**Hand-over note: visit to the rehabilitation clinic group**

Their therapists still move patients' legs by hand, two people to a patient, and tire before the patient does. They want a powered exoskeleton for both legs, worn from trunk to feet. It should help a patient with weak or paralysed legs up from a chair and then walk the legs through a natural stride. An attendant behind, or crutches, will keep the balance; the machine need not.

With their partner clinics they would take 60 machines a year.

What they need:
- One machine for all patients: 160 to 190 cm tall, up to 100 kg, hips 320 to 380 mm across, thighs up to 530 mm round and calves up to 370. A therapist refits it between patients.
- Hips and knees bend to at least 95 degrees for sitting. Patients push with their arms when they rise.
- Training pace: one full stride in 6 seconds.
- Three hours on a charge, at an average draw of 80 W.
- Mass 22 kg, as two people lift it on and off a trolley.
- With the patient in it, it passes a 750 mm doorway.
- Their safety officer allows no more than 60 V DC anywhere on it.
- The attendant can stop it at once from behind. Neither a stop nor a power failure may drop a standing patient, and it must be possible to seat the patient afterwards without power.
- Their overhead rail has safety slings of 10 mm rope. The machine needs a place to tie one on each side.
- Indoor use, wiped down daily. Padding against the body comes off for washing.

Our works cost should stay under 20,000 euros a machine. They accept a plain look, but not a special tool bill passed on to them.

How we build it, and who makes what, is open.

---

## What a 100 kg patient asks of each joint

- **Standing on one leg.** About 113 kg lie above the knee. If the knee stays within 8 degrees of straight, it lies 28 mm off the line from hip to ankle with a 390 mm thigh and 420 mm shank, and 35 mm at the longest settings. 113 × 9.81 × 0.035 = 39 N m, lasting.
- **Leaving the chair.** About 52 kg per knee, 0.25 to 0.29 m behind it: 128 to 148 N m, less what the arms give.
- **Holding a straight leg out.** Some 25 kg of limb and machine, about 0.36 m from the hip: 25 × 9.81 × 0.36 = 88 N m, briefly, and somewhat more at the longest settings.
- **Speed.** In a 6 s stride the knee bends 32 degrees in its fastest half second: 64 degrees/s.
- **Ball of the foot.** 1200 N, 150 mm ahead of the ankle: 180 N m.

## Getting 130 N m into a joint beside the leg

| Layout | Torque | Result |
|---|---|---|
| Motor on the joint's axis, strain wave 100:1 | 0.5 × 100 × 0.72 = 36 N m lasting | Below 39. Motor and brake also stack 48 mm outward, against 13 for a belt |
| Screw actuator on a 50 mm crank | Lever falls to 34 mm at the ends of 95 degrees, so 3.8 kN | Weakest when seated, where most is asked |
| Motor beside the reducer, belt 22:30, then 100:1 | 0.5 × 136 × 0.69 = 47 N m lasting, 131 peak | Chosen |

At 4000 rpm the joint turns at 176 degrees/s. The reducer is rated at 67 N m. The belt pulls 1.4 / 0.0175 = 80 N at peak, and an idler on an eccentric tensions it after it has been slipped over the flanges. One crossed roller bearing, 50 × 80 × 13 mm, takes the leg's tilting load, so the joint needs no outer support.

The same drive serves both hips and both knees: 240 a year of one set of parts, which helps the cost. Two 8 mm pins at 38 mm radius form the end stops. Each bears 131 / (2 × 0.038) = 1.7 kN.

## When the power goes

Each hip and knee has a spring-applied brake of 1 N m on the motor shaft, which holds 136 N m at the joint. A hand lever opens it and stays open, so the patient can be seated without power. The hips' brakes add 340 g each and their cost. Without them the drive boards would only short the motor windings, the hips would yield slowly, and a paralysed patient would fold forward. Some 76 kg of trunk and machine, about 0.33 m above the hips, ask 76 × 9.81 × 0.33 = 246 N m with the trunk level, so 123 of each hip. On one leg, a trunk 7 degrees forward asks 30 and the other leg, held out straight, 88: together 118.

The hip covers taper like the knees', because the brake's lead needs 5 mm beside the housing and a parallel cover leaves 0.5. The levers are 64 mm long and reach past the covers; at 54 they would end 3 mm inside the hip's. Holding the hips' brakes open takes 2 × 9 = 18 W, which has to fit within the 80.

The stop button sits on top of the back case. One contact cuts the motor supply and the other the gate drivers and brakes.

## An ankle without a motor

A driven ankle adds 0.88 kg of motor, reducer and bearing to each foot before any housing, and the mass is already tight. Springs do the work instead:

- A gas spring of 1100 N, 23 mm ahead of the axis, holds the shank back with 25 N m.
- A coil spring 22 mm behind the axis lifts the toes.

The ankle moves 25 degrees toes down and 32 degrees of forward lean.

## One frame from 160 to 190 cm

Such patients need about 390 to 465 mm from hip to knee and 485 to 570 mm from knee to floor. Sets of fixed links would fit, but then every clinic stores and swaps them. Telescopic rods in slit, clamped sleeves cover 370 to 490 mm and, down to the top of the foot plate, 410 to 580 mm.

The rods are 16 mm steel tube with a 4 mm wall, and bear 353 MPa at peak torque. The same tube in 7075 would have only about 1.4 against yield. Two flat bars slide in a rear beam and set 320 to 460 mm between the pelvic arms.

## Taking both hips' torque to the trunk

Both hips together push back with 262 N m. A waist band 170 mm high would press with 262 / 0.17 = 1.5 kN. A back plate that rises to the shoulder straps spreads this over about 0.25 m, so 1 kN. Two gussets stiffen its single bend.

## Fourteen cells, and cables that survive sitting

Fourteen lithium cells in series charge to 58.8 V; fifteen would reach 63. Two in parallel give 51.1 × 5.7 = 291 Wh.

On each side an 8 mm cable carries power and data from the back case to the hip, a second one leads on to the knee, and a thinner one to the ankle. Spare length lies looped in the hip covers and ankle housings for long legs.

## What sixty a year allows

Moulds for the five cover shapes, at perhaps 8,000 euros each, would cost about 670 euros a machine in the first year. So the covers are printed.

| Pieces | Material | Process | What it asks of the shape |
|---|---|---|---|
| Drive housings | 6061-T6 | Milled, bored | All seats reached from two sides |
| Hubs, rings, pulleys | 7075-T6 | Turned | Seats that must run true in one chucking |
| Drive shafts | Stainless 303 | Turned | Keyways and flats cut afterwards |
| Sleeves, yokes, ankle links, arms | 7075-T6 | Milled | Corners to suit cutters |
| Leg rods | 42CrMo4 tube | Sawn, slotted, ground | Constant section |
| Foot plates | 7075-T6 | Laser, then milled flutes | Flat |
| Thigh shells | 7075-T6 | Laser, rolled | One thickness, 5 mm |
| Back plate | 5052-H32 | Laser, one bend | Soft enough for a 6.5 mm inside radius |
| Covers, back case | ASA | Filament printed, painted | 2 mm walls, flat rims |
| Shank and ankle shells, battery tray | PA12 | Powder printed | Walls may vary |
| Cuff pads; straps | Foam; webbing | Moulded; cut | Pads open on one side |

Bought in: motors, reducers, bearings, belts, brakes, gas springs, battery pack, buckles, cam levers and vent membranes.

## Building and servicing it

1. Each drive is built from the output side: bearing, hub, reducer, motor, brake, belt, cover, board, lid, then the leg sleeve.
2. The pelvis goes together round the rear beam. Each leg is then hung on its arm: hip drive, thigh rod, knee drive, foot.
3. Cuffs, cables (for which the lids come off again) and the back case follow, and the battery last.

With a joint's lid off, every plug is in reach, because the cable ports lie in the seam. The battery comes out after two thumb screws. Changing the thigh length takes a hexagon key; shank length, hip width and hip depth have levers.

## Check against the brief

| Target | Verdict |
|---|---|
| 160 to 190 cm | Legs met: 370 to 490 and 410 to 580 mm; fit of the harness to be tested |
| Hips 320 to 380 mm | Met: 285 to 425 mm between pads |
| Thigh 530, calf 370 mm round | Shells laid out for 590 and 410; to be tested |
| Bend 95 degrees | Met: hip 108, knee 112 |
| 100 kg from a chair | 131 N m against 128 to 148: only with the arms' help; to be tested |
| Stride in 6 s | Met: 176 against 64 degrees/s |
| 3 h at 80 W | Open: 291 / 80 = 3.6 h, but if the hip brakes' 18 W come on top, 291 / 98 = 2.97 h, just short. Draw to be measured; above 97 W the pack must grow or the brakes' holding current fall |
| 22 kg | **Missed**: 7.9 pelvis + 2 × (4.3 thigh + 3.5 shank + 1.5 foot) = 26.5 kg, estimated. I see no cheap way down. Question to the clinics: may two people lift that? |
| 750 mm doorway | Met by the machine: 669 mm at the widest setting. The patient's arms must stay in front of the hip drives; to be tried |
| 60 V | Open: 58.8 V at full charge leaves 1.2 V for surges when the motors brake. These are to be worked out and tested; a limiter isn't in the model yet |
| Stop from behind | Met: button on top of the back case |
| No drop without power | Open: the brakes hold 136 N m, against 39 at the knees and an estimated 123 at the hips, which is close. Half out of the chair a knee asks up to 148, less what the arms give. The torque at which a braked joint slips has to be measured, and a stronger brake chosen if it is too low |
| Seating without power | Hand levers at both knees and both hips; to be tested |
| Slings | A 14 mm eye on each side takes the 10 mm rope; strength to be tested |
| Wiped down daily | To be tested: the reducers are sealed, and a water-repellent membrane lies behind the back case's vents, which would let water in if they were open; the case's heat with it is also to be tested |
| Washable padding | Met: on hook and loop. The instep pads, over the shoes, stay on their straps |
| 20,000 euros | Not costed: quotes to be added up before release, with the cuff pads' moulds, as the clinics won't pay for special tools. Served by one common drive, printed covers and undriven ankles; the hip brakes add to it |

Weak spots, all still open:
- The end stops have no buffer. The blow at full speed has to be worked out, and a buffer added if the pins or their grooves can't take it.
- Holding a leg out straight exceeds the hip's lasting torque, so it is for seconds only, and the controls need a time limit for it.
- The foot plate, with 1200 N on the ball of the foot, and the thigh shell's slots, under peak hip torque, need load tests first. At 8 and 4 mm they would bear an estimated 340 and 410 MPa, and yield at 503 MPa would leave them only 1.5 and 1.2. So the plate is 10 mm thick, for 340 × (8/10)² = 218 MPa, and the shell 5 mm, for 410 × (4/5)² = 262 MPa. That leaves 2.3 and 1.9.

design.py (build123d, millimetres) builds the pieces and their assembly, and ends with product, the parts list, where each made piece names the folder of its shop programs. Its other words: bodies: what moves as one, the first standing still; joins: how the copies of a body hold; joints: a tree, each at 0 in the pose drawn; stops: copies that meet at the end of a range; couples: gears, screws, belts and cables; followers: pushed along until they touch; springs: their two ends; cables: drawn only; order: each copy with the way it comes from, and how far; show: about six seconds of the product at work; yearly: how many are made in a year; spec: the ratings, loads, sizes and flows of such a product; drives: what moves each axis; tools: tool points with their payload; balances: it walks, flies, swims or balances; tolerances: datums, sizes and fits that matter, by piece. Part 1 of 5:

FILE: design.py
"""Powered lower-limb rehabilitation exoskeleton: four belt and strain wave drives, sprung ankles, telescopic legs."""

import math
from collections import defaultdict
from typing import NamedTuple

from build123d import *


# ---------------------------------------------------------------- skeleton and pose
THIGH, SHANK, ANKLE_HEIGHT = 390, 420, 72
HIP_WIDTH = 383  # between the pelvic arms
THIGH_RANGE, SHANK_RANGE, WIDTH_RANGE, DEPTH_RANGE = (370, 490), (350, 520), (320, 460), (-20, 5)
HIP_RANGE, KNEE_RANGE, ANKLE_RANGE = (-21, 108), (-2, 112), (-25, 32)  # from the straight leg; the gait keeps the knee short of its stop
HIP_STOPS, KNEE_STOPS = (-23, 110), (-2, 114)  # hard stops
LIMB_KG = {"Thigh": 10, "Shank": 3, "Foot": 3}  # what the limp leg of a wearer of 100 kg lays on cuffs and foot plate
LEAN = 7
HAND = {"right": 1, "left": -1}
HIP_POSE, KNEE_POSE, ANKLE_POSE = {"right": 4, "left": 44}, {"right": 27, "left": 25}, {"right": 30, "left": 0}

# ---------------------------------------------------------------- fasteners and fits
PITCH = {3: 0.5, 4: 0.7, 5: 0.8, 6: 1.0, 8: 1.25, 12: 1.75}
CLEAR = {3: 3.4, 4: 4.5, 5: 5.5, 6: 6.6}
CAP_HEAD = {3: (5.5, 2.5), 4: (7, 3), 5: (8.5, 4), 6: (10, 5)}  # ISO 4762: head, key
BUTTON_HEAD = {3: (5.7, 2), 4: (7.6, 2.5), 5: (9.5, 3)}  # ISO 7380: head, key
LEAD, REAM_RUN_OUT = 0.5, 2  # lead-in chamfer; how far a blind hole is drilled past its reamer
PILOT_PLAY, SLIP, SLIDE_PLAY, GLUE_GAP = 0.04, 0.02, 0.1, 0.05
SNUG, SHRINK = 0.006, 0.04  # a ball bearing is tight on its shaft and slides in an H7 bore; a rod is shrunk into its socket
PRESS, HARD_PRESS = 0.02, 0.03  # a pin that is shut in; one that only its fit holds
B688, B6800, B6201 = (8, 16, 5), (10, 19, 5), (12, 32, 10)  # bore, outside, width

# ---------------------------------------------------------------- joint drive
# Z is the joint's axis and points away from the wearer
HEAD_D, TAIL_W, TAIL_END, TAIL_R, NECK_R = 94, 65, -124, 20, 20
TAIL_FACE, HEAD_FACE, HOUSING_TOP, CAP_TOP = -8, 1.1, 52, 55
OUTPUT_FACE = -6.5
ROLLER_BORE, ROLLER_D, ROLLER_W, ROLLER_PITCH, ROLLER = 50, 80, 13, 64.3, 4.9  # crossed roller bearing 50 x 80 x 13
RING_D, RING_FACE, RING_PCD, RING_SEAT = 99, -6, 87, -2.8
SEAL_BORE, SEAL_D, SEAL_W, SEAL_SEAT = 55, 63, 4, -1.5
STOP_R, STOP_D, STOP_DEPTH, STOP_ANGLE = 38, 8, 4, sum(KNEE_STOPS) / 2
LINK_PILOT, LINK_PCD, EYE_D, EYE_T, LINK_SEAT = 28, 40, 90, 12, -13
EYE_FACE = OUTPUT_FACE - EYE_T
REDUCER_RATIO = 100
SPLINE_D, SPLINE_W, SPLINE_PCD, SPLINE_SEAT, CUP_D = 85, 10, 75, 38, 63.5  # strain wave cup set, size 25
BOSS_D, BOSS_BORE, BOSS_PCD, BOSS_SEAT, BOSS_TOP = 40, 20, 30, 16.2, 21.5
WAVE_HUB, WAVE_BORE, WAVE_TOP, WAVE_KEY_Z = 25.1, 11, 53.2, 45
CUP_WASHER_T, CAP_SEAT, INPUT_BEARING_Z, CUP_ROOM = 2, 51.5, 54.5, 65
SHIM_T = 0.15  # diamond friction shims: the flexspline's eight screws carry 240 N m over them
CUP_RELIEF, CUP_RELIEF_TOP, NECK_POCKET, NECK_POCKET_W, NECK_POCKET_TOP = 72, 26, [(12, -53.5), (22, -51)], 14, 37  # for lightness
NECK_HOLES = [(-25, -63.5), (25, -63.5)]  # for lightness
WAIST_D, WAIST_Z, WAIST_CUTTER, WAIST_ARCS = 82, (16, 34), 32, [(-32, 7), (53, 127), (173, 212)]
O_RING, O_RING_SEAT, O_RING_DEPTH = (66, 1.5), 69.2, 1.15  # on both faces of the circular spline, inside its screws; squeezed 23 %
SPINDLE_D, SPINDLE_FOOT, MAGNET_Z, MAGNET_D, MAGNET_H, MAGNET_SUNK = 3, 6, 75, 6, 2.5, 1.5  # solid magnets: 53 mT at the encoders
MOTOR_Y = -91
STATOR_D, STATOR_BORE, STATOR_L, STATOR_SEAT, WINDING_H, ROTOR_BORE = 60, 43, 10, 34, 4.5, 33  # frameless motor 60 x 10
WEB_LOW, WEB_TOP, WAVE_SEAT, LOW_BEARING_Z, TOP_BEARING_Z = 22.5, 28.5, 25, 25.5, 49
BRAKE_D, BRAKE_L, BRAKE_PCD, BRAKE_PLATE_T, BRAKE_KEY_Z, BRAKE_POCKET = 56, 29, 48, 1, 16.5, 57  # 1 N m, which is 136 at the joint
RELEASE_Z, RELEASE_T, RELEASE_L, RELEASE_SWING, RELEASE_NOTCH = -27, 2, 64, 20, (22, 5.5)  # the brake's hand lever, which passes below the hip cover's floor and ends beyond it, and its way out of the housing
FENCE_X, FENCE_T, FENCE_L, BRAKE_LEAD_Z = 21, 2, 16, 30  # the leads rise outside the belt, behind a fence
BELT_PITCH, BELT_TEETH, BELT_W, BELT_Z, BELT_LAND, BELT_BACK, TOOTH_R, TOOTH_H = 5, 66, 9, 57, 0.57, 1.17, 1.49, 2.06  # HTD 5M
MOTOR_TEETH, REDUCER_TEETH = 22, 30
GROOVE_R, GROOVE_DEPTH, GROOVE_FLANK, GROOVE_TIP_R = 1.56, 2.16, 7, 0.48  # ISO 13050 H5M
PULLEY_BORE, PULLEY_LOW, PULLEY_WEB, PULLEY_TOP, SET_SCREW_Z, FLAT_R = 8, 56.5, 62, 68, 64.5, 3.5
IDLER_X, IDLER_Y, IDLER_THROW, IDLER_FLATS = 10.8, -52, 2, 10  # it sets the belt's way from 327.4 to 332.6; without it the belt has 17 of slack
STANDOFF, BOARD_T = 25, 1.6  # the leads have 7 to turn in under their plugs
BOARD_Z = CAP_TOP + STANDOFF
CAP_POSTS = [(-27.5, -71), (27.5, -71), (-23.7, -114.7), (23.7, -114.7)]
HEAD_POSTS = [(-32.5, 18.75), (32.5, 18.75)]
SOCKETS = {"in": (16, 30), "out": (-8, -119), "foot": (10, -121), "motor": (14, -62), "hall": (22, -99), "brake": (-25, -92)}

# ---------------------------------------------------------------- covers
COVER_D, COVER_W, COVER_RIM, COVER_TOP, COVER_EDGE, COVER_CORNER, WALL = 99, 70, 1.6, 86, 8, 20, 2
HIP_COVER_END, KNEE_COVER_END = -148, -132
COVER_SCREW_Z, COVER_SCREW_Y, SEAM_Z, KNEE_PORT_Y = 20.5, -102, 60, -58  # the cables' ports lie in the seam between cover and lid
RIB_W, RIB_LOW, EAR_W, EAR_T, EAR_Z, EAR_Y, LID_PLAY = 8, 5, 9, 4.5, 65.5, -106, 0.2
RIM_SCREW_Z, RIM_ANGLE, HIP_EAR_ANGLES, KNEE_EAR_ANGLES = 10.5, 22.5, (-25, 25), (-33, -11, 11, 33)  # the two rows of screws over the crown
GROMMET_HOLE, PLUG_HOLE, TIE_W, TIE_BITE, EYE_BUSH_D = 12, 20, 2.5, 0.4, 18  # a bus cable's plug passes the larger hole
TRUNK_CABLE, TRUNK_CORES, FOOT_CABLE, MOTOR_LEAD = 8, 5.3, 4, 4  # 8 x 0.5 mm2 and its bare cores; the motor's lead is 3 x 1 mm2
HIP_LOOP, ANKLE_LOOP = (0, -135, 12), (0, -40, 26)  # where the cable for the longest leg setting is stowed

# ---------------------------------------------------------------- leg sleeves, rods and knee yoke
SLEEVE_W, SLEEVE_TOP, SLEEVE_END, SLEEVE_FLANGE, SLEEVE_BORE, EDGE_R = 24, -51, -270, 6, 18, 3
SLEEVE_AXIS, SLEEVE_FACE = TAIL_FACE - SLEEVE_W / 2, TAIL_FACE - SLEEVE_W
SLEEVE_SCREWS, SLEEVE_DOWELS = [(-24, -64), (24, -64), (-23.5, -114.5), (23.5, -114.5)], [(-27, -72), (27, -72)]
LUG_X, CLAMP_AT, CLAMP_SINK, GUIDE_D, GUIDE_Y, GUIDE_LENGTH = 31, (21, -260), 3, 4, -232, 100
SLIT_W, SLIT_SAW, SLIT_AT = 1.6, 80, (44, -245)
CUFF_SCREW_X, CUFF_SCREW_Y = 18, -91
CUFF_SCREWS = [(s * CUFF_SCREW_X, CUFF_SCREW_Y) for s in (-1, 1)]
ROD_D, ROD_WALL, ROD_L, ROD_SEAT, ROD_PIN, SOCKET_TOP, YOKE_TOP = 16, 4, 242, 54, 10, 76, 86
ROD_PLAY, SCALE_STEP = 0.05, 5
KEYWAY_W, KEYWAY_FLOOR = GUIDE_D + 0.2, 5.5  # its ends stop the length setting
YOKE_AXIS, YOKE_BOSS_R = -11, 51
YOKE_CAP_D, YOKE_CAP_T, YOKE_CAP_PCD = 80, 1.5, 70
TICK_W, TICK_L, TICK_DEPTH = 1.5, 10, 0.3

# ---------------------------------------------------------------- ankle and foot
# Z is the ankle's axis, Y is up
LINK_T, FORK_HALF, CHEEK_FACE, ANKLE_PIN, BUSH_D, BUSH_L = 12, 7.2, -16, 12, 14, 8
BRACKET_REAR, BRACKET_FRONT, BRACKET_LAND, FRONT_LAND, FRONT_WALL, ROCKER_R = -33, 38, -15, -14, 6, 5
ANKLE_W, ANKLE_R, ANKLE_LOW, ANKLE_TOP, LID_T = 80, 50, -55, 33, 2
ANKLE_FLOOR = FORK_HALF + BUSH_L
LID_SCREWS = [(-33, 23), (33, 23), (-23, -48), (23, -48)]
NECK_W, STOP_FACE = 20, (30, 42)  # toes up, the link's neck lands flat on the bracket's front wall: 4 kN and 28 MPa at 180 N m
NOSE, NOSE_R, NOSE_PIN, NOSE_LIP = (23, 4), 7, 8, 2  # the hardened roller that presses the gas spring
# the calf: 1100 N rising to 1600 hold the shank back with 25 N m from level on, and give 35 at full lean
GAS_AT, GAS_D, GAS_BODY, GAS_L, GAS_ROD, GAS_STROKE = (NOSE[0], -4), 19, 44, 60, 11, 15  # ISO 11901
FORK_SCREWS, FORK_DOWELS = [(-8, -37), (8, -37)], [(-8, -24), (8, -24)]
FOOT_SCREWS, SOLE_WELL = [(-10, -11), (10, -11), (0, 0)], (0, -42, -10)  # X and Z; the corner of the sole sensors' way
SENSOR_D, SENSOR_H, SENSOR_PCD, ANKLE_PORT_W, ANKLE_PORT_Z = 32, 14, 24, 6.4, 30.5  # the foot cable is laid into a notch under the lid
FOOT_BOARD, FOOT_BOARD_Y, FOOT_BOARD_Z, FOOT_BOARD_HOLES = (34, 23), 28.5, ANKLE_FLOOR + 2, [(-12.5, 0.5), (12.5, 0.5)]
FOOT_SOCKETS, SOLE_SOCKETS = {"cable": (0, 7), "encoder": (0, -7)}, [(x, -7) for x in (-12.7, -6.6, 6.6, 12.7)]
PLUNGER_AT, PLUNGER_D, PLUNGER_BORE, PLUNGER_SEAT, PLUNGER_COLLAR, SPRING_SEAT_T = (-22, -3), 6, 16.5, -19, 2, 2
SPRING_D, SPRING_WIRE, SPRING_COILS, SPRING_FREE = 16, 2.5, 6.5, 42.5
SOLE_T, TREAD_T = 10, 2
SOLE_TOP = SOLE_T + TREAD_T - ANKLE_HEIGHT
SPRING_FITTED = PLUNGER_SEAT - PLUNGER_COLLAR - SOLE_TOP - SPRING_SEAT_T
# the right sole from above: forward, inward from the shank rod, corner radius
SOLE = [(-73, 44, 30), (-35, 40, 8), (-35, -8, 5), (42, -8, 8), (72, 15, 60), (150, 4, 150), (222, 24, 50), (222, 108, 50), (140, 128, 250), (-73, 138, 44)]
SOLE_SENSORS, SOLE_FORK, SOLE_GROOVE, SOLE_SENSOR_D, SOLE_LEAD = [(-30, 75), (-30, 105), (150, 90), (150, 38)], (0, 60), (6, 1.5), 18, 1  # four leads lie side by side
FLUTE_W, FLUTE_DEPTH = 16, 6  # under the tread, for lightness; each by its distance inward and its ends' centres
FLUTES = [(22, 116, 130), (22, 170, 186), (41, 98, 129), (41, 171, 203), (60, -55, -48), (60, 80, 210), (79, -6, 129), (79, 171, 208),
          (98, -6, 129), (98, 171, 194), (117, -9, 33), (117, 99, 118)]
HEEL_CENTRE, HEEL_R, HEEL_T, HEEL_H, HEEL_ARC = (-18, 90), 46, 13, 16, 80
ARCH_X, ARCH_MID, ARCH_R, ARCH_LEG, ARCH_SPARE = 66, 74.5, 46, 27, 50  # the straps let out 130, over a shoe of 100 x 105

# ---------------------------------------------------------------- cuffs and straps
STRAP_T, STRAP_W, BELT_STRAP_W = 2, 25, 50
FOLD_R, STRAP_LEAD, STRAP_LIFT, TIP_BEND = 2, 6, 0.7, 6
SHELL_SEAT, SHELL_BACK, SHELL_TIP, RIVET_EDGE, RIVET_HOLE, BUCKLE_EAR = 3, 15, 18, 7, 4.2, 19
SHEET_WALL, PRINTED_WALL = 5, 7
PAD_PROUD, PAD_SLIT, TONGUE_T, PATCH = 1.5, 105, 4, (20, 12, 1.5)  # pads come off their hook and loop patches for washing and service


class Cuff(NamedTuple):
    """Z runs along the limb, and X toward the leg's frame. Pad and strap are drawn empty and cinched; the shell is sized for the largest limb."""
    r: float
    high: float
    shell_high: float
    thick: float
    crown: float
    reach: float  # from the pad's middle to the frame
    screws_z: float  # height of the fixing screws
    bore_r: float  # inside the shell's wings
    wing: float  # degrees
    spare: float  # degrees of the pad over which the strap's spare length lies doubled back
    wall: float  # at the tips of the wings
    corner: float
    flat: float = 0  # between the wings
    cinch: float = 0  # how far the strap draws the empty pad's open side in


THIGH_CUFF = Cuff(75, 130, 108, 16, 7, 82, 74, 72, 79, 72, SHEET_WALL, 32, 56, 24)  # to 590 round the limb, with 200 between the wings
SHANK_CUFF = Cuff(62, 88, 58, 20, 5, 69, 19, 78, 44, 40, PRINTED_WALL, 8)  # to 410
ANKLE_CUFF = Cuff(44, 64, 52, 16, 3, 56, -28, 52, 44, 30, PRINTED_WALL, 7)  # to 270
THIGH_SCREWS, THIGH_SLOT, THIGH_SLOT_AT = [(y, z) for y in (-16.5, 16.5) for z in (-25, 25)], (24, 12), (24, -12)  # the slot's angle and height
CHEEK_W, CHEEK_H, CHEEK_TOP = 9, 10, -108  # the thigh bracket's cheeks
ANKLE_SCREW_X = 14
ANKLE_CUFF_SCREWS = [(s * ANKLE_SCREW_X, ROD_SEAT + ROD_PIN) for s in (-1, 1)]
HIP_PAD_R, HIP_PAD_T, HIP_PAD_AT = 55, 16, (-13, 15)

# ---------------------------------------------------------------- pelvis
# in the right hip drive's frame: X forward, Y up
ARM_Y, ARM_H, ARM_END, ARM_BEND, DEPTH_LOCK_X = 144, 22, -228, 60, -144
TICKS = [-100 + 5 * k for k in range(6)] + [-192, -187, -182]
BLOCK_FACE, BLOCK_POCKET, CORNER_PLATE_T = -32.5, 22, 5
CORNER = [(-180, 121, 4), (-106, 121, 4), (-106, 202, 26), (-168, 223, 22), (-194, 208, 14), (-180, 178, 30)]
CORNER_SCREWS, BAR_SCREWS, CORNER_EYE = [(-173, 168), (-113, 168), (-171, 128), (-116, 128), (-150, 206)], [(-151, 184), (-129, 184)], (-172, 204)
BAR_X, BAR_Y, BAR_W, BAR_H, BAR_L, BAR_R, BAR_LOCK = -140, 184, 40, 16, 162, 3, 112
TENON, TENON_R, TENON_PRESS = (39, 15), 3.2, 0.06  # the width bar's milled end
BEAM_L, BEAM_W, BEAM_FLOOR = 280, 58, 6
HANDLE_X, HANDLE_FOOT_W, HANDLE_FOOT_TOP, HANDLE_AXIS, HANDLE_SOCKET = -212, 30, 226, -3.5, 36
HANDLE_D, HANDLE_WALL, HANDLE_L, GRIP_D, GRIP_L = 22, 2, 160, 32, 128
HANDLE_SCREWS = [(HANDLE_X - 8, ARM_Y), (HANDLE_X + 8, ARM_Y)]
HIP_Y = HIP_WIDTH / 2 - EYE_FACE  # the hip drives' origin, from the middle
BAR_END = HIP_Y + BLOCK_FACE + BLOCK_POCKET

# ---------------------------------------------------------------- back unit and harness
# from the middle of the hip axis: X forward, Y left
BEAM_TOP = BAR_Y + BAR_H / 2 + 2 * SLIDE_PLAY
BACK_T, BACK_BEND, BACK_W, BACK_X, BACK_REAR, BACK_TOP, CASE_TOP, CASE_R = 4, 6.5, 200, -98, -243, 490, 430, 22
DECK, BULKHEAD = BEAM_TOP + BACK_T, BACK_X - BACK_T
GUSSET_Y, GUSSET_T, GUSSET_TOP, GUSSET_ZS, BEAM_ROWS = 79, 10, 372, (232, 298, 364), (BAR_X - 24.5, BAR_X + 24.5)
BEAM_SCREWS, GUSSET_FEET = [(x, 0) for x in BEAM_ROWS], [(x, s * GUSSET_Y) for x in BEAM_ROWS for s in (-1, 1)]
GUSSET_SCREWS = [(s * GUSSET_Y, z) for s in (-1, 1) for z in GUSSET_ZS]
CASE_FEET, CASE_EARS = [(-180, -91), (-180, 91)], [(-91, 395), (91, 395)]
BACK_WINDOWS = [(70, 54, 262), (50, 32, 454)]  # for lightness, behind the corset's stay and the cushion: width, height, Z
PACK, PACK_X, TRAY_LOW, TRAY_EAR = (42, 144, 135), -205, 150, 90  # 14 by 2 cells of size 18650
DOCK, DOCK_X, DOCK_SCREW_Y, BLADES, BLADE = (14, 62, 14), -176.5, 25, (-16, -8, 0, 8, 16), (6, 1, 7)  # the tray's slide plugs the pack onto these blades
HOOK_Y, HOOK_W, HOOK_SLIDE = (75.5, 81), 6, 7  # the tray goes up behind its place and slides forward onto two hooks
POWER_BOARD, POWER_Z, POWER_POST, MAIN_BOARD, MAIN_Z, MAIN_POST = (140, 80), 262, 10, (80, 60), 350, 25  # the aerial stands clear of the plate
STOP_BUTTON_AT, MAIN_SWITCH_AT, CASE_PORT = (-140, -40), (-140, 40), (-150, 250)
CASE_KNEE, CASE_LEAN, PANEL_UP, BUTTON_Y, LAMP_Y = 315, 17.5, 52, 56, 26  # the attendant's panel, on the case's slope
VENTS_AT, MEMBRANE = (-150, 340), (62, 60, 0.3)  # X and Z; the membranes keep water out when the case is wiped
POWER_SOCKETS = {"pack": (22, 31), "switch": (-46, 33), "stop": (46, 33), "main": (0, 15), "leg": (58, CASE_PORT[1] - POWER_Z), "charge": (57, 9), "watch": (50, 21)}
MAIN_SOCKETS = {"link": (0, -24), "panel": (-34, 0)}
CORSET_W, CORSET_T, CORSET_R, CORSET_TIP, LINER_T = 280, 3, 60, 58, 10
CORSET_LOW, CORSET_TOP = 150, 322
CORSET_WING = [(-36, CORSET_LOW), (-10, CORSET_LOW), (6, 200), (CORSET_TIP, 272), (CORSET_TIP, 288), (-36, CORSET_TOP)]
CORSET_SCREWS = [(y, z) for y in (-45, 45) for z in (212, 308)]
BAND_END, BAND_Z, BAND_W, BINDING_W = -19, 230, 16, 15
GIRTH_FOLD, GIRTH_TOP, GIRTH_DOUBLED, GIRTH_STRAPS = 125, 84, 24, [(-16, 222, -50), (8, 280, -45)]  # X, Z and slope on the left wing
SHOULDER_Y, SHOULDER_Z, SHOULDER_R, SHOULDER_TAB, SHOULDER_BEND, UNDERARM_L = 58, 328, 50, 22, 6, 130
ANCHOR_HOLES, ANCHOR_BAR = (-10, 10), (BELT_STRAP_W, 16, 3)

UP, DOWN = (0, 0, 1), (0, 0, -1)
LOW, HIGH = (Align.CENTER, Align.CENTER, Align.MIN), (Align.CENTER, Align.CENTER, Align.MAX)


# ================================================================ sketching aids
def polar(r, angle, centre=(0, 0)):
    return centre[0] + r * math.cos(math.radians(angle)), centre[1] + r * math.sin(math.radians(angle))


def ring(pcd, count, start=0, centre=(0, 0)):
    return [polar(pcd / 2, start + 360 * k / count, centre) for k in range(count)]


def on(points, z):
    return [(x, y, z) for x, y in points]


def outline(corners):
    """A polygon; a third number rounds that corner."""
    area = sum(a[0] * b[1] - a[1] * b[0] for a, b in zip(corners, corners[1:] + corners[:1]))
    with BuildSketch() as sketch:
        Polygon(*[c[:2] for c in (corners if area > 0 else corners[::-1])], align=None)
        for x, y, r in (c for c in corners if len(c) > 2):
            fillet(sketch.vertices().sort_by_distance((x, y, 0))[0], r)
    return sketch.sketch


def chamfered(profile):
    """The points (radius, z) of a turned profile, given as (diameter, z) or (diameter, z, chamfer)."""
    points, corners = [], [Vector(p[0] / 2, p[1]) for p in profile]
    for k, (p, here) in enumerate(zip(profile, corners)):
        beside = corners[k - 1], corners[(k + 1) % len(corners)]
        points += [here + (other - here).normalized() * p[2] for other in beside] if len(p) > 2 else [here]
    return [(p.X, p.Y) for p in points]


def turn(profile, centre=(0, 0), mode=Mode.ADD):
    """Revolves a turned profile about Z."""
    revolve(Pos(*centre) * (Plane.XZ * outline(chamfered(profile))), Axis((*centre, 0), UP), mode=mode)


def slab(sketch, low, high, mode=Mode.ADD, plane=Plane.XY):
    """Extrudes a sketch from one height to another."""
    extrude(plane.offset(low) * sketch, high - low, dir=plane.z_dir, mode=mode)


def rod(d, low, high, points=((0, 0),), mode=Mode.ADD):
    with Locations(*on(points, low)):
        Cylinder(d / 2, high - low, align=LOW, mode=mode)


def block(x, y, z, mode=Mode.ADD):
    with Locations((sum(x) / 2, sum(y) / 2, sum(z) / 2)):
        Box(abs(x[1] - x[0]), abs(y[1] - y[0]), abs(z[1] - z[0]), mode=mode)


class Holes(NamedTuple):
    """Like holes. kind: drill, flat (flat bottom), tap, ream or bore (both H7). way points into the metal."""
    kind: str
    d: float
    mouths: list
    way: tuple
    depth: float
    through: bool = False
    sink: float = 0  # diameter of the countersink or lead-in

    def mirrored(self):
        return self._replace(mouths=[(-x, y, z) for x, y, z in self.mouths], way=(-self.way[0], *self.way[1:]))


def drill(table):
    for holes in table:
        with Locations(*[Plane(mouth, z_dir=holes.way) for mouth in holes.mouths]):
            Cylinder(holes.d / 2, holes.depth, align=LOW, mode=Mode.SUBTRACT)
            if holes.kind == "tap" and not holes.through:
                Cylinder((holes.d - PITCH[holes.d]) / 2, holes.depth + 2 * PITCH[holes.d], align=LOW, mode=Mode.SUBTRACT)
            if holes.kind == "ream" and not holes.through:
                Cylinder((round(holes.d) - 0.2) / 2, holes.depth + REAM_RUN_OUT, align=LOW, mode=Mode.SUBTRACT)
            if holes.sink:
                Cone(holes.sink / 2, holes.d / 2, (holes.sink - holes.d) / 2, align=LOW, mode=Mode.SUBTRACT)


def band(steps, t):
    """The edge view of a strip that starts along X: lengths, and bends (inner radius, angle; positive to the left)."""
    at, heading, sides = Vector(0, 0), 0, ([], [])
    across = lambda angle: Vector(*polar(1, angle + 90))
    for step in steps:
        if isinstance(step, tuple):
            r, angle = step
            arm = r + t if angle > 0 else -r
            centre = at + across(heading) * arm
            for side, offset in zip(sides, (0, t)):
                side.append(Edge.make_three_point_arc(*[centre + across(heading + angle * f) * (offset - arm) for f in (0, 0.5, 1)]))
            heading += angle
            at = centre - across(heading) * arm
        elif step:
            end = at + Vector(*polar(step, heading))
            for side, offset in zip(sides, (0, t)):
                side.append(Edge.make_line(at + across(heading) * offset, end + across(heading) * offset))
            at = end
    return Face(Wire([*sides[0], Edge.make_line(at, at + across(heading) * t), *sides[1], Edge.make_line((0, t), (0, 0))]))


def band_end(steps, t):
    """Where such a strip ends, and its heading there."""
    here = Location()
    for step in steps:
        if isinstance(step, tuple):
            arm = step[0] + t if step[1] > 0 else -step[0]
            here = here * Pos(0, arm) * Rot(0, 0, step[1]) * Pos(0, -arm)
        else:
            here = here * Pos(step, 0)
    return here


def rounded(w, h, r, centre=(0, 0)):
    return outline([(centre[0] + sx * w / 2, centre[1] + sy * h / 2, r) for sx, sy in ((-1, -1), (1, -1), (1, 1), (-1, 1))])


def other_hand(part):
    with BuildPart() as mirrored:
        add(part)
        mirror(about=Plane.YZ, mode=Mode.REPLACE)
    return mirrored.part


def keyhole(d, w, end, corner, neck):
    """A round head with a parallel tail along -Y."""
    tail = outline([(-w / 2, 0), (-w / 2, end, corner), (w / 2, end, corner), (w / 2, 0)])
    with BuildSketch() as sketch:
        Circle(d / 2)
        add(tail)
        fillet([sketch.vertices().sort_by_distance((x, -math.sqrt(d * d - w * w) / 2, 0))[0] for x in (-w / 2, w / 2)], neck)
    return sketch.sketch


# ================================================================ joint drive
CENTRE, MOTOR = [(0, 0)], (0, MOTOR_Y)
RING_SCREWS, LINK_SCREWS = ring(RING_PCD, 8), ring(LINK_PCD, 8, 22.5)
SPLINE_SCREWS, CUP_SCREWS, BRAKE_SCREWS = ring(SPLINE_PCD, 12, 15), ring(BOSS_PCD, 8), ring(BRAKE_PCD, 3, 90)
STOP_PINS = {hand: ring(2 * STOP_R, 2, hand * STOP_ANGLE - 90) for hand in (1, -1)}
IDLER_SCREWS = {hand: (hand * IDLER_X, IDLER_Y + IDLER_THROW) for hand in (1, -1)}
COVER_SCREWS = [Plane((*polar(HEAD_D / 2, a), COVER_SCREW_Z), z_dir=polar(1, a)) for a in (30, 150)] + [
    Plane((s * TAIL_W / 2, COVER_SCREW_Y, COVER_SCREW_Z), z_dir=(s, 0, 0)) for s in (-1, 1)]
COVER_STAND = (COVER_D - HEAD_D) / 2
RIM_SCREWS = [Plane((*polar(HEAD_D / 2, a), RIM_SCREW_Z), z_dir=polar(1, a)) for a in (90 - RIM_ANGLE, 90 + RIM_ANGLE)]

HOUSING_HOLES = [
    Holes("bore", SPLINE_D, on(CENTRE, HOUSING_TOP), DOWN, HOUSING_TOP - SPLINE_SEAT, sink=SPLINE_D + 1.6),
    Holes("bore", ROLLER_D, on(CENTRE, HEAD_FACE), UP, ROLLER_W - HEAD_FACE, sink=ROLLER_D + 2 * LEAD),
    Holes("bore", STATOR_D + GLUE_GAP, on([MOTOR], HOUSING_TOP), DOWN, HOUSING_TOP - STATOR_SEAT, sink=STATOR_D + 0.7),
    Holes("bore", B688[1], on([MOTOR], WEB_TOP + 2), DOWN, WEB_TOP + 2 - WAVE_SEAT, sink=B688[1] + 0.6),
    Holes("tap", 4, on(SPLINE_SCREWS, SPLINE_SEAT), DOWN, 8),
    Holes("tap", 3, on(CAP_POSTS, HOUSING_TOP), DOWN, 7),
    Holes("tap", 4, on(IDLER_SCREWS.values(), HOUSING_TOP), DOWN, 9.5),
    Holes("drill", 8, [(-TAIL_W / 2, NECK_POCKET[1][1], BRAKE_LEAD_Z)], (1, 0, 0), 8, True),
    Holes("drill", 8, on(NECK_HOLES, HOUSING_TOP), DOWN, 40),
    Holes("drill", 12, on([MOTOR], WEB_LOW), UP, WAVE_SEAT - WEB_LOW, True),
    Holes("tap", 3, on(RING_SCREWS, HEAD_FACE), UP, 7.5),
    Holes("tap", 3, [(x, y + MOTOR_Y, WEB_LOW) for x, y in BRAKE_SCREWS], UP, WEB_TOP - WEB_LOW, True),
    Holes("tap", 5, on(SLEEVE_SCREWS, TAIL_FACE), UP, 12),
    Holes("ream", 4 - PRESS, on(SLEEVE_DOWELS, TAIL_FACE), UP, 11),
    *[Holes("tap", 3, [tuple(p.origin)], tuple(-p.z_dir), depth) for row, depth in ((COVER_SCREWS, 7), (RIM_SCREWS, 4.3)) for p in row]]


def make_drive_housing():
    with BuildPart() as housing:
        slab(keyhole(HEAD_D, TAIL_W, TAIL_END, TAIL_R, NECK_R), TAIL_FACE, HOUSING_TOP)
        with BuildSketch(Plane.XY.offset(TAIL_FACE)):  # room for the bearing ring and the link above
            Circle(RING_D / 2 + 1)
            Rectangle(2 * HEAD_D, HEAD_D - 8)
        extrude(amount=HEAD_FACE - TAIL_FACE, mode=Mode.SUBTRACT)
        rod(CUP_ROOM, ROLLER_W, SPLINE_SEAT, mode=Mode.SUBTRACT)
        rod(CUP_RELIEF, ROLLER_W, CUP_RELIEF_TOP, mode=Mode.SUBTRACT)
        rod(O_RING_SEAT, SPLINE_SEAT - O_RING_DEPTH, SPLINE_SEAT, mode=Mode.SUBTRACT)
        turn([(22, WEB_TOP), (STATOR_D - 2, WEB_TOP), (STATOR_D - 2, STATOR_SEAT), (0, STATOR_SEAT), (0, WEB_TOP + 2), (22, WEB_TOP + 2)], MOTOR, Mode.SUBTRACT)
        rod(BRAKE_POCKET, TAIL_FACE, WEB_LOW, [MOTOR], Mode.SUBTRACT)
        block((-RELEASE_NOTCH[0] / 2, RELEASE_NOTCH[0] / 2), (TAIL_END, MOTOR_Y), (TAIL_FACE, TAIL_FACE + RELEASE_NOTCH[1]), Mode.SUBTRACT)
        with BuildSketch(Plane.XY.offset(TAIL_FACE)):
            SlotCenterPoint((Vector(NECK_POCKET[0]) + Vector(NECK_POCKET[1])) / 2, NECK_POCKET[1], NECK_POCKET_W + 0.5)
            mirror(about=Plane.YZ)
        extrude(amount=NECK_POCKET_TOP - TAIL_FACE, dir=UP, mode=Mode.SUBTRACT)
        with BuildSketch(Plane.XY.offset(TAIL_FACE)):  # the brake's lead passes here into the pocket
            SlotCenterPoint((-8, -61), (-NECK_POCKET[0][0], NECK_POCKET[0][1]), NECK_POCKET_W + 0.5)
        extrude(amount=6 - TAIL_FACE, mode=Mode.SUBTRACT)
        with BuildSketch(Plane.XY.offset(WAIST_Z[0])):
            for start, end in WAIST_ARCS:
                SlotArc(Edge.make_three_point_arc(*[polar((WAIST_D + WAIST_CUTTER) / 2, a) for a in (start, (start + end) / 2, end)]), WAIST_CUTTER)
        extrude(amount=WAIST_Z[1] - WAIST_Z[0], dir=UP, mode=Mode.SUBTRACT)
        drill(HOUSING_HOLES)
    return housing.part


# it clamps the split outer ring over liquid gasket, centres on it, and carries the lip seal
BEARING_RING = [(SEAL_D, RING_FACE, LEAD), (RING_D, RING_FACE, 1.5), (RING_D, HEAD_FACE - 0.1, 0.3), (ROLLER_D + PILOT_PLAY, HEAD_FACE - 0.1, 0.3), (ROLLER_D + PILOT_PLAY, 0),
                (CUP_ROOM, 0), (CUP_ROOM, -0.5), (SEAL_D - 4, -0.5), (SEAL_D - 4, SEAL_SEAT), (SEAL_D, SEAL_SEAT)]
RING_HOLES = [Holes("flat", 6, on(RING_SCREWS, RING_FACE), UP, RING_SEAT - RING_FACE),
              Holes("drill", CLEAR[3], on(RING_SCREWS, RING_SEAT), UP, HEAD_FACE - RING_SEAT, True),
              Holes("ream", STOP_D - PRESS, on(STOP_PINS[1] + STOP_PINS[-1], RING_FACE), UP, HEAD_FACE - RING_FACE, True)]  # a pair for each hand


def make_bearing_ring():
    with BuildPart() as part:
        turn(BEARING_RING)
        drill(RING_HOLES)
    return part.part


STOP_PIN = [(0, -10), (STOP_D, -10, 0.3), (STOP_D, 0, LEAD), (0, 0)]


def make_stop_pin():
    """One of two: it bears 1.7 kN at the drive's peak torque, and is shut in between the output bearing and the floor of its groove."""
    with BuildPart() as pin:
        turn(STOP_PIN)
    return pin.part


HUB_TOP, DISC_TOP = ROLLER_W - SHIM_T - 0.1, BOSS_SEAT - SHIM_T  # the clamp disc springs down to the hub's shim, and so preloads the inner ring
HUB_SEAT = BOSS_TOP - B688[2] - 0.5  # its wave washer is flat after 0.3, which limits the wave generator's float
HUB_RECESS = (20, 12)
OUTPUT_HUB = [(0, OUTPUT_FACE - 3 + HUB_RECESS[1]), (HUB_RECESS[0], OUTPUT_FACE - 3 + HUB_RECESS[1]), (HUB_RECESS[0], OUTPUT_FACE - 3),
              (LINK_PILOT - PILOT_PLAY, OUTPUT_FACE - 3, LEAD), (LINK_PILOT - PILOT_PLAY, OUTPUT_FACE), (SEAL_BORE, OUTPUT_FACE, LEAD), (SEAL_BORE, 0, LEAD),
              (ROLLER_BORE, 0), (ROLLER_BORE, HUB_TOP, LEAD), (BOSS_BORE - SLIP, HUB_TOP), (BOSS_BORE - SLIP, BOSS_TOP, 0.3), (B688[1], BOSS_TOP, 0.3), (B688[1], HUB_SEAT),
              (12, HUB_SEAT), (12, HUB_SEAT - 1), (0, HUB_SEAT - 1)]
HUB_HOLES = [Holes("tap", 5, on(LINK_SCREWS, OUTPUT_FACE), UP, 11), Holes("tap", 4, on(CUP_SCREWS, HUB_TOP), DOWN, 11),
             Holes("flat", SPINDLE_D + GLUE_GAP, on(CENTRE, HUB_SEAT - 1), DOWN, HUB_SEAT - 1 - SPINDLE_FOOT, sink=SPINDLE_D + 2 * LEAD)]


def make_output_hub():
    with BuildPart() as hub:
        turn(OUTPUT_HUB)
        drill(HUB_HOLES)
    return hub.part


CLAMP_DISC = [(BOSS_BORE + 0.2, ROLLER_W, LEAD), (57, ROLLER_W, 0.3), (57, BOSS_SEAT - 1, 0.3), (BOSS_D, BOSS_SEAT - 1), (BOSS_D, DISC_TOP, 0.3), (BOSS_BORE + 0.2, DISC_TOP, 0.3)]
DISC_HOLES = [Holes("drill", CLEAR[4], on(CUP_SCREWS, DISC_TOP), DOWN, DISC_TOP - ROLLER_W, True)]


def make_clamp_disc():
    with BuildPart() as disc:
        turn(CLAMP_DISC)
        drill(DISC_HOLES)
    return disc.part


def boss_ring(t):
    with BuildPart() as washer:
        rod(BOSS_D - 1, 0, t)
        rod(BOSS_BORE + 0.6, 0, t, mode=Mode.SUBTRACT)
        rod(CLEAR[4], 0, t, CUP_SCREWS, Mode.SUBTRACT)
    return washer.part


def make_cup_washer():
    return boss_ring(CUP_WASHER_T)


def make_friction_shim():
    return boss_ring(SHIM_T)


SPLINE_TOP, CAP_D, CAP_LIP = SPLINE_SEAT + SPLINE_W, SPLINE_D - PILOT_PLAY, INPUT_BEARING_Z + B6800[2]
INPUT_CAP = [(CUP_ROOM, SPLINE_TOP + O_RING_DEPTH), (O_RING_SEAT, SPLINE_TOP + O_RING_DEPTH), (O_RING_SEAT, SPLINE_TOP),
             (CAP_D, SPLINE_TOP, 0.3), (CAP_D, CAP_TOP, 0.3), (33, CAP_TOP), (33, CAP_LIP + 1.5, LEAD), (16.5, CAP_LIP + 1.5), (16.5, CAP_LIP),
             (B6800[1], CAP_LIP), (B6800[1], WAVE_TOP + 0.8, 0.3), (28, WAVE_TOP + 0.8), (28, CAP_TOP - 3), (CUP_ROOM, CAP_TOP - 3)]
INPUT_CAP_HOLES = [Holes("flat", 7.5, on(SPLINE_SCREWS, CAP_TOP), DOWN, CAP_TOP - CAP_SEAT),
                   Holes("drill", CLEAR[4], on(SPLINE_SCREWS, CAP_SEAT), DOWN, CAP_SEAT - SPLINE_TOP, True),
                   Holes("tap", 3, on(HEAD_POSTS, CAP_TOP), DOWN, CAP_TOP - SPLINE_TOP, True)]


def make_input_cap():
    with BuildPart() as cap:
        turn(INPUT_CAP)
        drill(INPUT_CAP_HOLES)
    return cap.part


MOTOR_CAP_HOLES = [Holes("bore", B688[1], on([MOTOR], TOP_BEARING_Z), UP, B688[2], sink=B688[1] + 0.6),
                   Holes("drill", 13, on([MOTOR], CAP_TOP - 1), UP, 1, True),
                   Holes("drill", CLEAR[3], on(CAP_POSTS, HOUSING_TOP), UP, CAP_TOP - HOUSING_TOP, True)]


def make_motor_cap():
    """The motor's leads lie in its open notch, and its fence keeps them off the pulley."""
    half, front, notch = TAIL_W / 2, MOTOR_Y + STATOR_D / 2 + 1, FENCE_X + FENCE_T
    with BuildPart() as cap:
        slab(outline([(-half, front, 6), (-half, TAIL_END, 18), (half, TAIL_END, 18), (half, front, 6)]), HOUSING_TOP, CAP_TOP)
        turn([(STATOR_D - 3, HOUSING_TOP - 1.5), (STATOR_D, HOUSING_TOP - 1.5), (STATOR_D, HOUSING_TOP), (STATOR_D - 3, HOUSING_TOP)], MOTOR)
        rod(22, TOP_BEARING_Z, HOUSING_TOP, [MOTOR])
        slab(rounded(20, FENCE_L, 3.5, (notch + 10, MOTOR_Y)), TOP_BEARING_Z, CAP_TOP, Mode.SUBTRACT)
        block((FENCE_X, notch), (MOTOR_Y - FENCE_L / 2, MOTOR_Y + FENCE_L / 2), (CAP_TOP, PULLEY_TOP))
        drill(MOTOR_CAP_HOLES)
    return cap.part


class Keyway(NamedTuple):
    """DIN 6885, on the +X side."""
    w: float
    length: float
    z: float
    floor: float


WAVE_KEYWAY, BRAKE_KEYWAY = Keyway(4, 10, WAVE_KEY_Z, 3), Keyway(2, 8, BRAKE_KEY_Z, 2.8)
ROTOR_LOW, ROTOR_TOP = STATOR_SEAT - 2, STATOR_SEAT + STATOR_L + 2
INPUT_SHAFT = [(SPINDLE_D + 0.6, BOSS_TOP - B688[2]), (B688[0] + SNUG, BOSS_TOP - B688[2], 0.3), (B688[0] + SNUG, BOSS_TOP), (10.4, BOSS_TOP), (10.4, SPLINE_SEAT - 5), (14, SPLINE_SEAT - 3),
               (14, SPLINE_SEAT), (WAVE_BORE - SLIP, SPLINE_SEAT), (WAVE_BORE - SLIP, WAVE_TOP - 1), (B6800[0] + SNUG, WAVE_TOP - 0.5), (B6800[0] + SNUG, PULLEY_WEB, 0.3),
               (PULLEY_BORE - SLIP, PULLEY_WEB), (PULLEY_BORE - SLIP, PULLEY_TOP + 0.5, 0.3), (SPINDLE_D + 0.6, PULLEY_TOP + 0.5)]
MAGNET_POCKET = [(PULLEY_BORE - SLIP, MAGNET_Z + MAGNET_SUNK, 0.3), (MAGNET_D + GLUE_GAP, MAGNET_Z + MAGNET_SUNK), (MAGNET_D + GLUE_GAP, MAGNET_Z)]
MOTOR_SHAFT = [(0, 11), (B688[0] - SLIP, 11, 0.3), (B688[0] - SLIP, WAVE_SEAT - 0.5), (B688[0] + SNUG, WAVE_SEAT), (B688[0] + SNUG, LOW_BEARING_Z + B688[2]), (10, LOW_BEARING_Z + B688[2]), (10, ROTOR_LOW),
               (ROTOR_BORE - 0.03, ROTOR_LOW, LEAD), (ROTOR_BORE - 0.03, ROTOR_TOP), (34.5, ROTOR_TOP), (34.5, ROTOR_TOP + 1.5, 0.3), (10, ROTOR_TOP + 1.5), (10, TOP_BEARING_Z),
               (B688[0] + SNUG, TOP_BEARING_Z), (B688[0] + SNUG, TOP_BEARING_Z + B688[2] - 0.5), (PULLEY_BORE - SLIP, TOP_BEARING_Z + B688[2]), *MAGNET_POCKET, (0, MAGNET_Z)]
ROTOR_HOLES = [Holes("drill", 9, on(ring(21, 6), ROTOR_LOW), UP, ROTOR_TOP + 1.5 - ROTOR_LOW, True)]  # for lightness
FLAT_FROM, FLAT_L = PULLEY_WEB + 0.5, 10


def keyed_shaft(profile, key, holes=()):
    with BuildPart() as shaft:
        turn(profile)
        with BuildSketch(Plane.YZ.offset(key.floor)):
            with Locations((0, key.z)):
                SlotOverall(key.length, key.w, rotation=90)
        extrude(amount=key.w, mode=Mode.SUBTRACT)
        block((FLAT_R, PULLEY_BORE), (-PULLEY_BORE, PULLEY_BORE), (FLAT_FROM, FLAT_FROM + FLAT_L), Mode.SUBTRACT)  # for the pulley's set screw
        drill(holes)
    return shaft.part


def make_input_shaft():
    return keyed_shaft(INPUT_SHAFT, WAVE_KEYWAY)


def make_motor_shaft():
    return keyed_shaft(MOTOR_SHAFT, BRAKE_KEYWAY, ROTOR_HOLES)


SHAFT_SPACER = [(B6800[0] + 0.2, WAVE_TOP), (13, WAVE_TOP), (13, INPUT_BEARING_Z), (B6800[0] + 0.2, INPUT_BEARING_Z)]


def make_shaft_spacer():
    with BuildPart() as spacer:
        turn(SHAFT_SPACER)
    return spacer.part


def make_encoder_spindle():
    with BuildPart() as spindle:
        rod(SPINDLE_D, SPINDLE_FOOT, MAGNET_Z)
    return spindle.part


MAGNET_CUP = [(SPINDLE_D + GLUE_GAP, MAGNET_Z - 5), (PULLEY_BORE - SLIP, MAGNET_Z - 5), *MAGNET_POCKET, (SPINDLE_D + GLUE_GAP, MAGNET_Z)]


def make_magnet_cup():
    with BuildPart() as cup:
        turn(MAGNET_CUP)
    return cup.part


def pitch_r(teeth):
    return teeth * BELT_PITCH / (2 * math.pi)


def tip_d(teeth):
    return round(2 * (pitch_r(teeth) - BELT_LAND), 2)


def groove_r(teeth):
    """Where the middle of a groove's round bottom lies."""
    return tip_d(teeth) / 2 - GROOVE_DEPTH + GROOVE_R


def set_screw_holes(teeth):
    return [Holes("drill", 3.2, [(tip_d(teeth) / 2, 0, SET_SCREW_Z)], (-1, 0, 0), tip_d(teeth) / 2 - 11), Holes("tap", 3, [(11, 0, SET_SCREW_Z)], (-1, 0, 0), 7.5, True)]


MOTOR_PULLEY = [(PULLEY_BORE, TOP_BEARING_Z + B688[2], 0.3), (10.5, TOP_BEARING_Z + B688[2]), (10.5, PULLEY_LOW - 1), (39, PULLEY_LOW - 1), (39, PULLEY_LOW),
                (tip_d(MOTOR_TEETH), PULLEY_LOW), (tip_d(MOTOR_TEETH), PULLEY_TOP, 0.3), (PULLEY_BORE, PULLEY_TOP, 0.3)]
REDUCER_PULLEY = [(35, PULLEY_LOW, 0.3), (tip_d(REDUCER_TEETH), PULLEY_LOW, 0.3), (tip_d(REDUCER_TEETH), PULLEY_TOP - 1), (51, PULLEY_TOP - 1), (51, PULLEY_TOP),
                  (PULLEY_BORE, PULLEY_TOP, 0.3), (PULLEY_BORE, PULLEY_WEB, 0.3), (35, PULLEY_WEB)]


def toothed(teeth):
    """Round-bottomed grooves with open flanks, and rounded tips between them."""
    root = polar(GROOVE_R, 90 + GROOVE_FLANK)
    mouth = polar(GROOVE_DEPTH, GROOVE_FLANK, root)
    with BuildSketch() as groove:
        with BuildLine():
            ThreePointArc(root, (-GROOVE_R, 0), (root[0], -root[1]))
            Polyline((root[0], -root[1]), (mouth[0], -mouth[1]), mouth, root)
        make_face()
    with BuildSketch() as wheel:
        Circle(tip_d(teeth) / 2)
        with PolarLocations(groove_r(teeth), teeth):
            add(groove.sketch, mode=Mode.SUBTRACT)
        fillet(wheel.vertices().sort_by_distance((0, 0, 0))[-2 * teeth:], GROOVE_TIP_R)
    return wheel.sketch


def pulley(profile, teeth, low, high):
    """Each pulley has one flange; the two guide the belt from opposite sides."""
    teeth_outline = toothed(teeth)
    with BuildPart() as wheel:
        turn(profile)
        with BuildSketch(Plane.XY.offset(low)):
            Circle(tip_d(teeth))
            add(teeth_outline, mode=Mode.SUBTRACT)
        extrude(amount=high - low, mode=Mode.SUBTRACT)
        drill(set_screw_holes(teeth))
    return wheel.part


def make_motor_pulley():
    return pulley(MOTOR_PULLEY, MOTOR_TEETH, PULLEY_LOW, PULLEY_TOP)


def make_reducer_pulley():
    return pulley(REDUCER_PULLEY, REDUCER_TEETH, PULLEY_LOW, PULLEY_TOP - 1)


IDLER_TOP, ECCENTRIC_TOP = PULLEY_LOW + B6201[2], PULLEY_LOW + B6201[2] + 3
IDLER_ECCENTRIC = [(0, HOUSING_TOP), (15, HOUSING_TOP), (15, PULLEY_LOW), (B6201[0] + PRESS / 2, PULLEY_LOW), (B6201[0] + PRESS / 2, ECCENTRIC_TOP, LEAD), (0, ECCENTRIC_TOP)]
ECCENTRIC_HOLES = [Holes("drill", 4.2, [(0, IDLER_THROW, ECCENTRIC_TOP)], DOWN, ECCENTRIC_TOP - HOUSING_TOP, True)]


def make_idler_eccentric():
    with BuildPart() as post:
        turn(IDLER_ECCENTRIC)
        for s in (-1, 1):  # a spanner turns and holds it
            block((s * IDLER_FLATS / 2, s * IDLER_FLATS), (-IDLER_FLATS, IDLER_FLATS), (IDLER_TOP, ECCENTRIC_TOP), Mode.SUBTRACT)
        drill(ECCENTRIC_HOLES)
    return post.part


def board(sketch, holes):
    with BuildPart() as bare:
        slab(sketch, 0, BOARD_T)
        rod(3.4, 0, BOARD_T, holes, Mode.SUBTRACT)
    return bare.part


def make_drive_board():
    """Its parts face the pulleys."""
    return board(keyhole(HEAD_D - 7, TAIL_W - 2, TAIL_END - 3, 17, NECK_R), CAP_POSTS + HEAD_POSTS)


# ================================================================ covers
HIP_CORNER, KNEE_CORNER = ((COVER_W / 2 - COVER_CORNER, end + COVER_CORNER) for end in (HIP_COVER_END, KNEE_COVER_END))


def taper(corner):
    """The way a cover's side faces between its head and this corner. The brake's lead rises inside it."""
    return math.degrees(math.atan2(corner[1], corner[0]) + math.acos((COVER_D / 2 - COVER_CORNER) / math.hypot(*corner)))


def flank(corner, side, y, z):
    """A place on a cover's tapered side."""
    nx, ny = polar(1, taper(corner))
    return Plane((side * (COVER_D / 2 - y * ny) / nx, y, z), z_dir=(side * nx, ny, 0))


HIP_IN = Plane((0, COVER_D / 2, SEAM_Z), z_dir=(0, 1, 0))
HIP_OUT = {s: Plane((*polar(COVER_CORNER, 25 * s - 90, (s * HIP_CORNER[0], HIP_CORNER[1])), SEAM_Z), z_dir=(*polar(1, 25 * s - 90), 0)) for s in (1, -1)}
KNEE_IN = {s: flank(KNEE_CORNER, s, KNEE_PORT_Y, SEAM_Z) for s in (1, -1)}


def tapered(end, inset):
    head, corner, side = COVER_D / 2 - inset, COVER_CORNER - inset, taper(end)
    a, b, c = polar(head, side), polar(corner, side, end), polar(corner, -90, end)
    left = lambda p: (-p[0], p[1])
    with BuildSketch() as sketch:
        with BuildLine():
            ThreePointArc(a, (0, head), left(a))
            Line(left(a), left(b))
            RadiusArc(left(b), left(c), -corner)
            Line(left(c), c)
            RadiusArc(c, b, -corner)
            Line(b, a)
        make_face()
    return sketch.sketch


def hip_outline(inset):
    return tapered(HIP_CORNER, inset)


def knee_outline(inset):
    return tapered(KNEE_CORNER, inset)


def cover_body(shape, inset):
    with BuildPart() as body:
        slab(shape(inset), COVER_RIM, COVER_TOP - inset)
        fillet(body.edges().group_by(Axis.Z)[-1], COVER_EDGE - inset)
    return body.part


def wall_holes(heads, ports):
    return [Holes("drill", d, [tuple(p.offset(1).origin)], tuple(-p.z_dir), 7, True, sink) for planes, d, sink in ((heads, CLEAR[3], 2.24 * 3 + 2), (ports, GROMMET_HOLE, 0)) for p in planes]


HIP_HEADS, KNEE_HEADS = ([p.offset(COVER_STAND) for p in COVER_SCREWS[:2]] + [p.offset(flank(corner, 1, COVER_SCREW_Y - 3, 0).origin.X - TAIL_W / 2) for p in COVER_SCREWS[2:]]
                         for corner in (HIP_CORNER, KNEE_CORNER))
RIM_HEADS = [p.offset(COVER_STAND) for p in RIM_SCREWS]
HIP_CROWN, KNEE_CROWN = ([Plane((*polar(COVER_D / 2, 90 + a), EAR_Z), z_dir=polar(1, 90 + a)) for a in angles] for angles in (HIP_EAR_ANGLES, KNEE_EAR_ANGLES))
HIP_EARS = HIP_CROWN + [flank(HIP_CORNER, s, EAR_Y, EAR_Z) for s in (-1, 1)]
KNEE_EARS = KNEE_CROWN + [flank(KNEE_CORNER, s, EAR_Y, EAR_Z) for s in (-1, 1)]
HIP_PORTS, KNEE_PORTS = [HIP_IN, *HIP_OUT.values()], list(KNEE_IN.values())


def cover(shape, heads, ears, ports):
    """Six ribs centre it on the housing, and ears with inserts carry the lid."""
    with BuildPart() as tabs:
        with Locations(*[Plane(p.origin, x_dir=UP, z_dir=p.z_dir) for p in ears]):
            with Locations((CAP_TOP + 0.5 - EAR_Z, 0)):
                Box(EAR_Z + EAR_W / 2 - CAP_TOP, EAR_W, WALL + EAR_T, align=(Align.MIN, Align.CENTER, Align.MAX))
        slab(shape(WALL + LID_PLAY), COVER_RIM, COVER_TOP, Mode.INTERSECT)
    with BuildPart() as shell:
        slab(shape(0), COVER_RIM, SEAM_Z)
        slab(shape(WALL), COVER_RIM, SEAM_Z, Mode.SUBTRACT)
        add(tabs.part)
        with Locations(*[Plane((p.origin.X, p.origin.Y, SEAM_Z), x_dir=UP, z_dir=p.z_dir).offset(-WALL) for p in ears]):
            Box(SEAM_Z - CAP_TOP - 0.5, EAR_W, WALL, align=(Align.MAX, Align.CENTER, Align.CENTER))
        for seat, head in zip(COVER_SCREWS + RIM_SCREWS, heads + RIM_HEADS):
            with Locations(Plane((seat.origin.X, seat.origin.Y, RIB_LOW), x_dir=UP, z_dir=seat.z_dir).offset(SLIP)):
                Box(HOUSING_TOP - RIB_LOW, RIB_W, (head.origin - seat.origin).length - WALL / 2, align=(Align.MIN, Align.CENTER, Align.MIN))
        drill(wall_holes(heads + RIM_HEADS, ports) + [Holes("drill", 4, [p.origin], -p.z_dir, WALL + EAR_T) for p in ears])
    return shell.part


def cover_lid(shape, ears, ports):
    """With it off, every plug is in reach and the cables lift out of their ports."""
    skin, room = cover_body(shape, 0), cover_body(shape, WALL)
    with BuildPart() as lid:
        add(skin)
        add(room, mode=Mode.SUBTRACT)
        split(bisect_by=Plane.XY.offset(SEAM_Z))
        drill(wall_holes(ears, ports))
    return lid.part


def make_hip_cover():
    body = cover(hip_outline, HIP_HEADS, HIP_EARS, HIP_PORTS)
    with BuildPart() as shell:  # a floor shuts its tail against fingers and holds the stowed cable in
        slab(hip_outline(WALL / 2), COVER_RIM, COVER_RIM + WALL)
        slab(keyhole(HEAD_D, TAIL_W + 1, TAIL_END - 0.5, 18, NECK_R), COVER_RIM, COVER_RIM + WALL, Mode.SUBTRACT)
        block((-COVER_D, COVER_D), (TAIL_END + 9, COVER_D), (0, SEAM_Z), Mode.SUBTRACT)
        add(body)
    return shell.part


def make_hip_lid():
    return cover_lid(hip_outline, HIP_EARS, HIP_PORTS)


def make_knee_cover():
    return cover(knee_outline, KNEE_HEADS, KNEE_EARS, KNEE_PORTS)


def make_knee_lid():
    return cover_lid(knee_outline, KNEE_EARS, KNEE_PORTS)


# ================================================================ leg
SLEEVE_HOLES = [
    Holes("drill", CLEAR[5], on(SLEEVE_SCREWS, TAIL_FACE), DOWN, SLEEVE_FLANGE, True),
    Holes("ream", 4 + SLIP, on(SLEEVE_DOWELS, TAIL_FACE), DOWN, SLEEVE_FLANGE, True),
    Holes("flat", CLEAR[6], [(x, y + MOTOR_Y, TAIL_FACE) for x, y in BRAKE_SCREWS], DOWN, 1.5),  # room for the brake screws' heads
    Holes("flat", 11, on([CLAMP_AT], TAIL_FACE), DOWN, CLAMP_SINK),
    Holes("flat", CLEAR[6], on([CLAMP_AT], TAIL_FACE - CLAMP_SINK), DOWN, SLEEVE_W / 2 - CLAMP_SINK),
    Holes("tap", 6, on([CLAMP_AT], SLEEVE_FACE), UP, SLEEVE_W / 2, True),
    Holes("tap", 5, on(CUFF_SCREWS, SLEEVE_FACE), UP, 13),
    Holes("drill", SLEEVE_BORE, [(0, SLEEVE_TOP, SLEEVE_AXIS)], (0, -1, 0), SLEEVE_TOP - SLEEVE_END - GUIDE_LENGTH),
    Holes("ream", ROD_D, [(0, SLEEVE_END, SLEEVE_AXIS)], (0, 1, 0), GUIDE_LENGTH, True, ROD_D + 2 * LEAD),
    Holes("tap", GUIDE_D, on([(0, GUIDE_Y)], SLEEVE_FACE), UP, 5, True)]


def make_leg_sleeve_a():
    """Right thigh and left shank. Its slit lug clamps the rod."""
    half, pad, wide = SLEEVE_W / 2, CUFF_SCREW_X + 8, TAIL_W / 2
    side = lambda s: [(s * half, SLEEVE_TOP, 4), (s * half, CUFF_SCREW_Y + 8, 6), (s * pad, CUFF_SCREW_Y + 8, 6), (s * pad, CUFF_SCREW_Y - 8, 6), (s * half, CUFF_SCREW_Y - 8, 6)]
    flange = lambda s: [(s * wide, SLEEVE_TOP, 10), (s * wide, -115, 14), (s * half, -133, 14)]
    foot = [(half, -220, 30), (LUG_X, -255, 10), (LUG_X, SLEEVE_END, 7), (-half, SLEEVE_END, 3.2)]
    with BuildPart() as bar:
        slab(outline(side(1) + foot + side(-1)[::-1]), SLEEVE_FACE, TAIL_FACE - SLEEVE_FLANGE)
        fillet(bar.edges().group_by(Axis.Z)[0], EDGE_R)
    with BuildPart() as sleeve:
        slab(outline(flange(1) + foot + flange(-1)[::-1]), TAIL_FACE - SLEEVE_FLANGE, TAIL_FACE)
        fillet(sleeve.edges().group_by(Axis.Z)[-1], EDGE_R)
        add(bar.part)
        with BuildSketch(Plane.XY.offset(SLEEVE_AXIS)):
            SlotCenterPoint((SLIT_AT[0], SLEEVE_END), SLIT_AT, SLIT_SAW)
        extrude(amount=SLIT_W / 2, both=True, mode=Mode.SUBTRACT)
        with Locations(Plane((0, SLEEVE_END + GUIDE_LENGTH, SLEEVE_AXIS), z_dir=(0, -1, 0))):  # the drill's point
            Cone(SLEEVE_BORE / 2, 0, 0.3 * SLEEVE_BORE, align=LOW, mode=Mode.SUBTRACT)
        drill(SLEEVE_HOLES)
    return sleeve.part


def make_leg_sleeve_b():
    """Left thigh and right shank."""
    return other_hand(make_leg_sleeve_a())


def rod_keyway(lengths):
    """The guide screw meets its ends at the shortest and the longest setting."""
    return Keyway(KEYWAY_W, lengths[1] - lengths[0] + GUIDE_D, sum(lengths) / 2 - ROD_SEAT + GUIDE_Y, KEYWAY_FLOOR)


ROD_HOLES = [Holes("drill", 4, [(ROD_D / 2, 0, ROD_PIN)], (-1, 0, 0), ROD_D, True)]
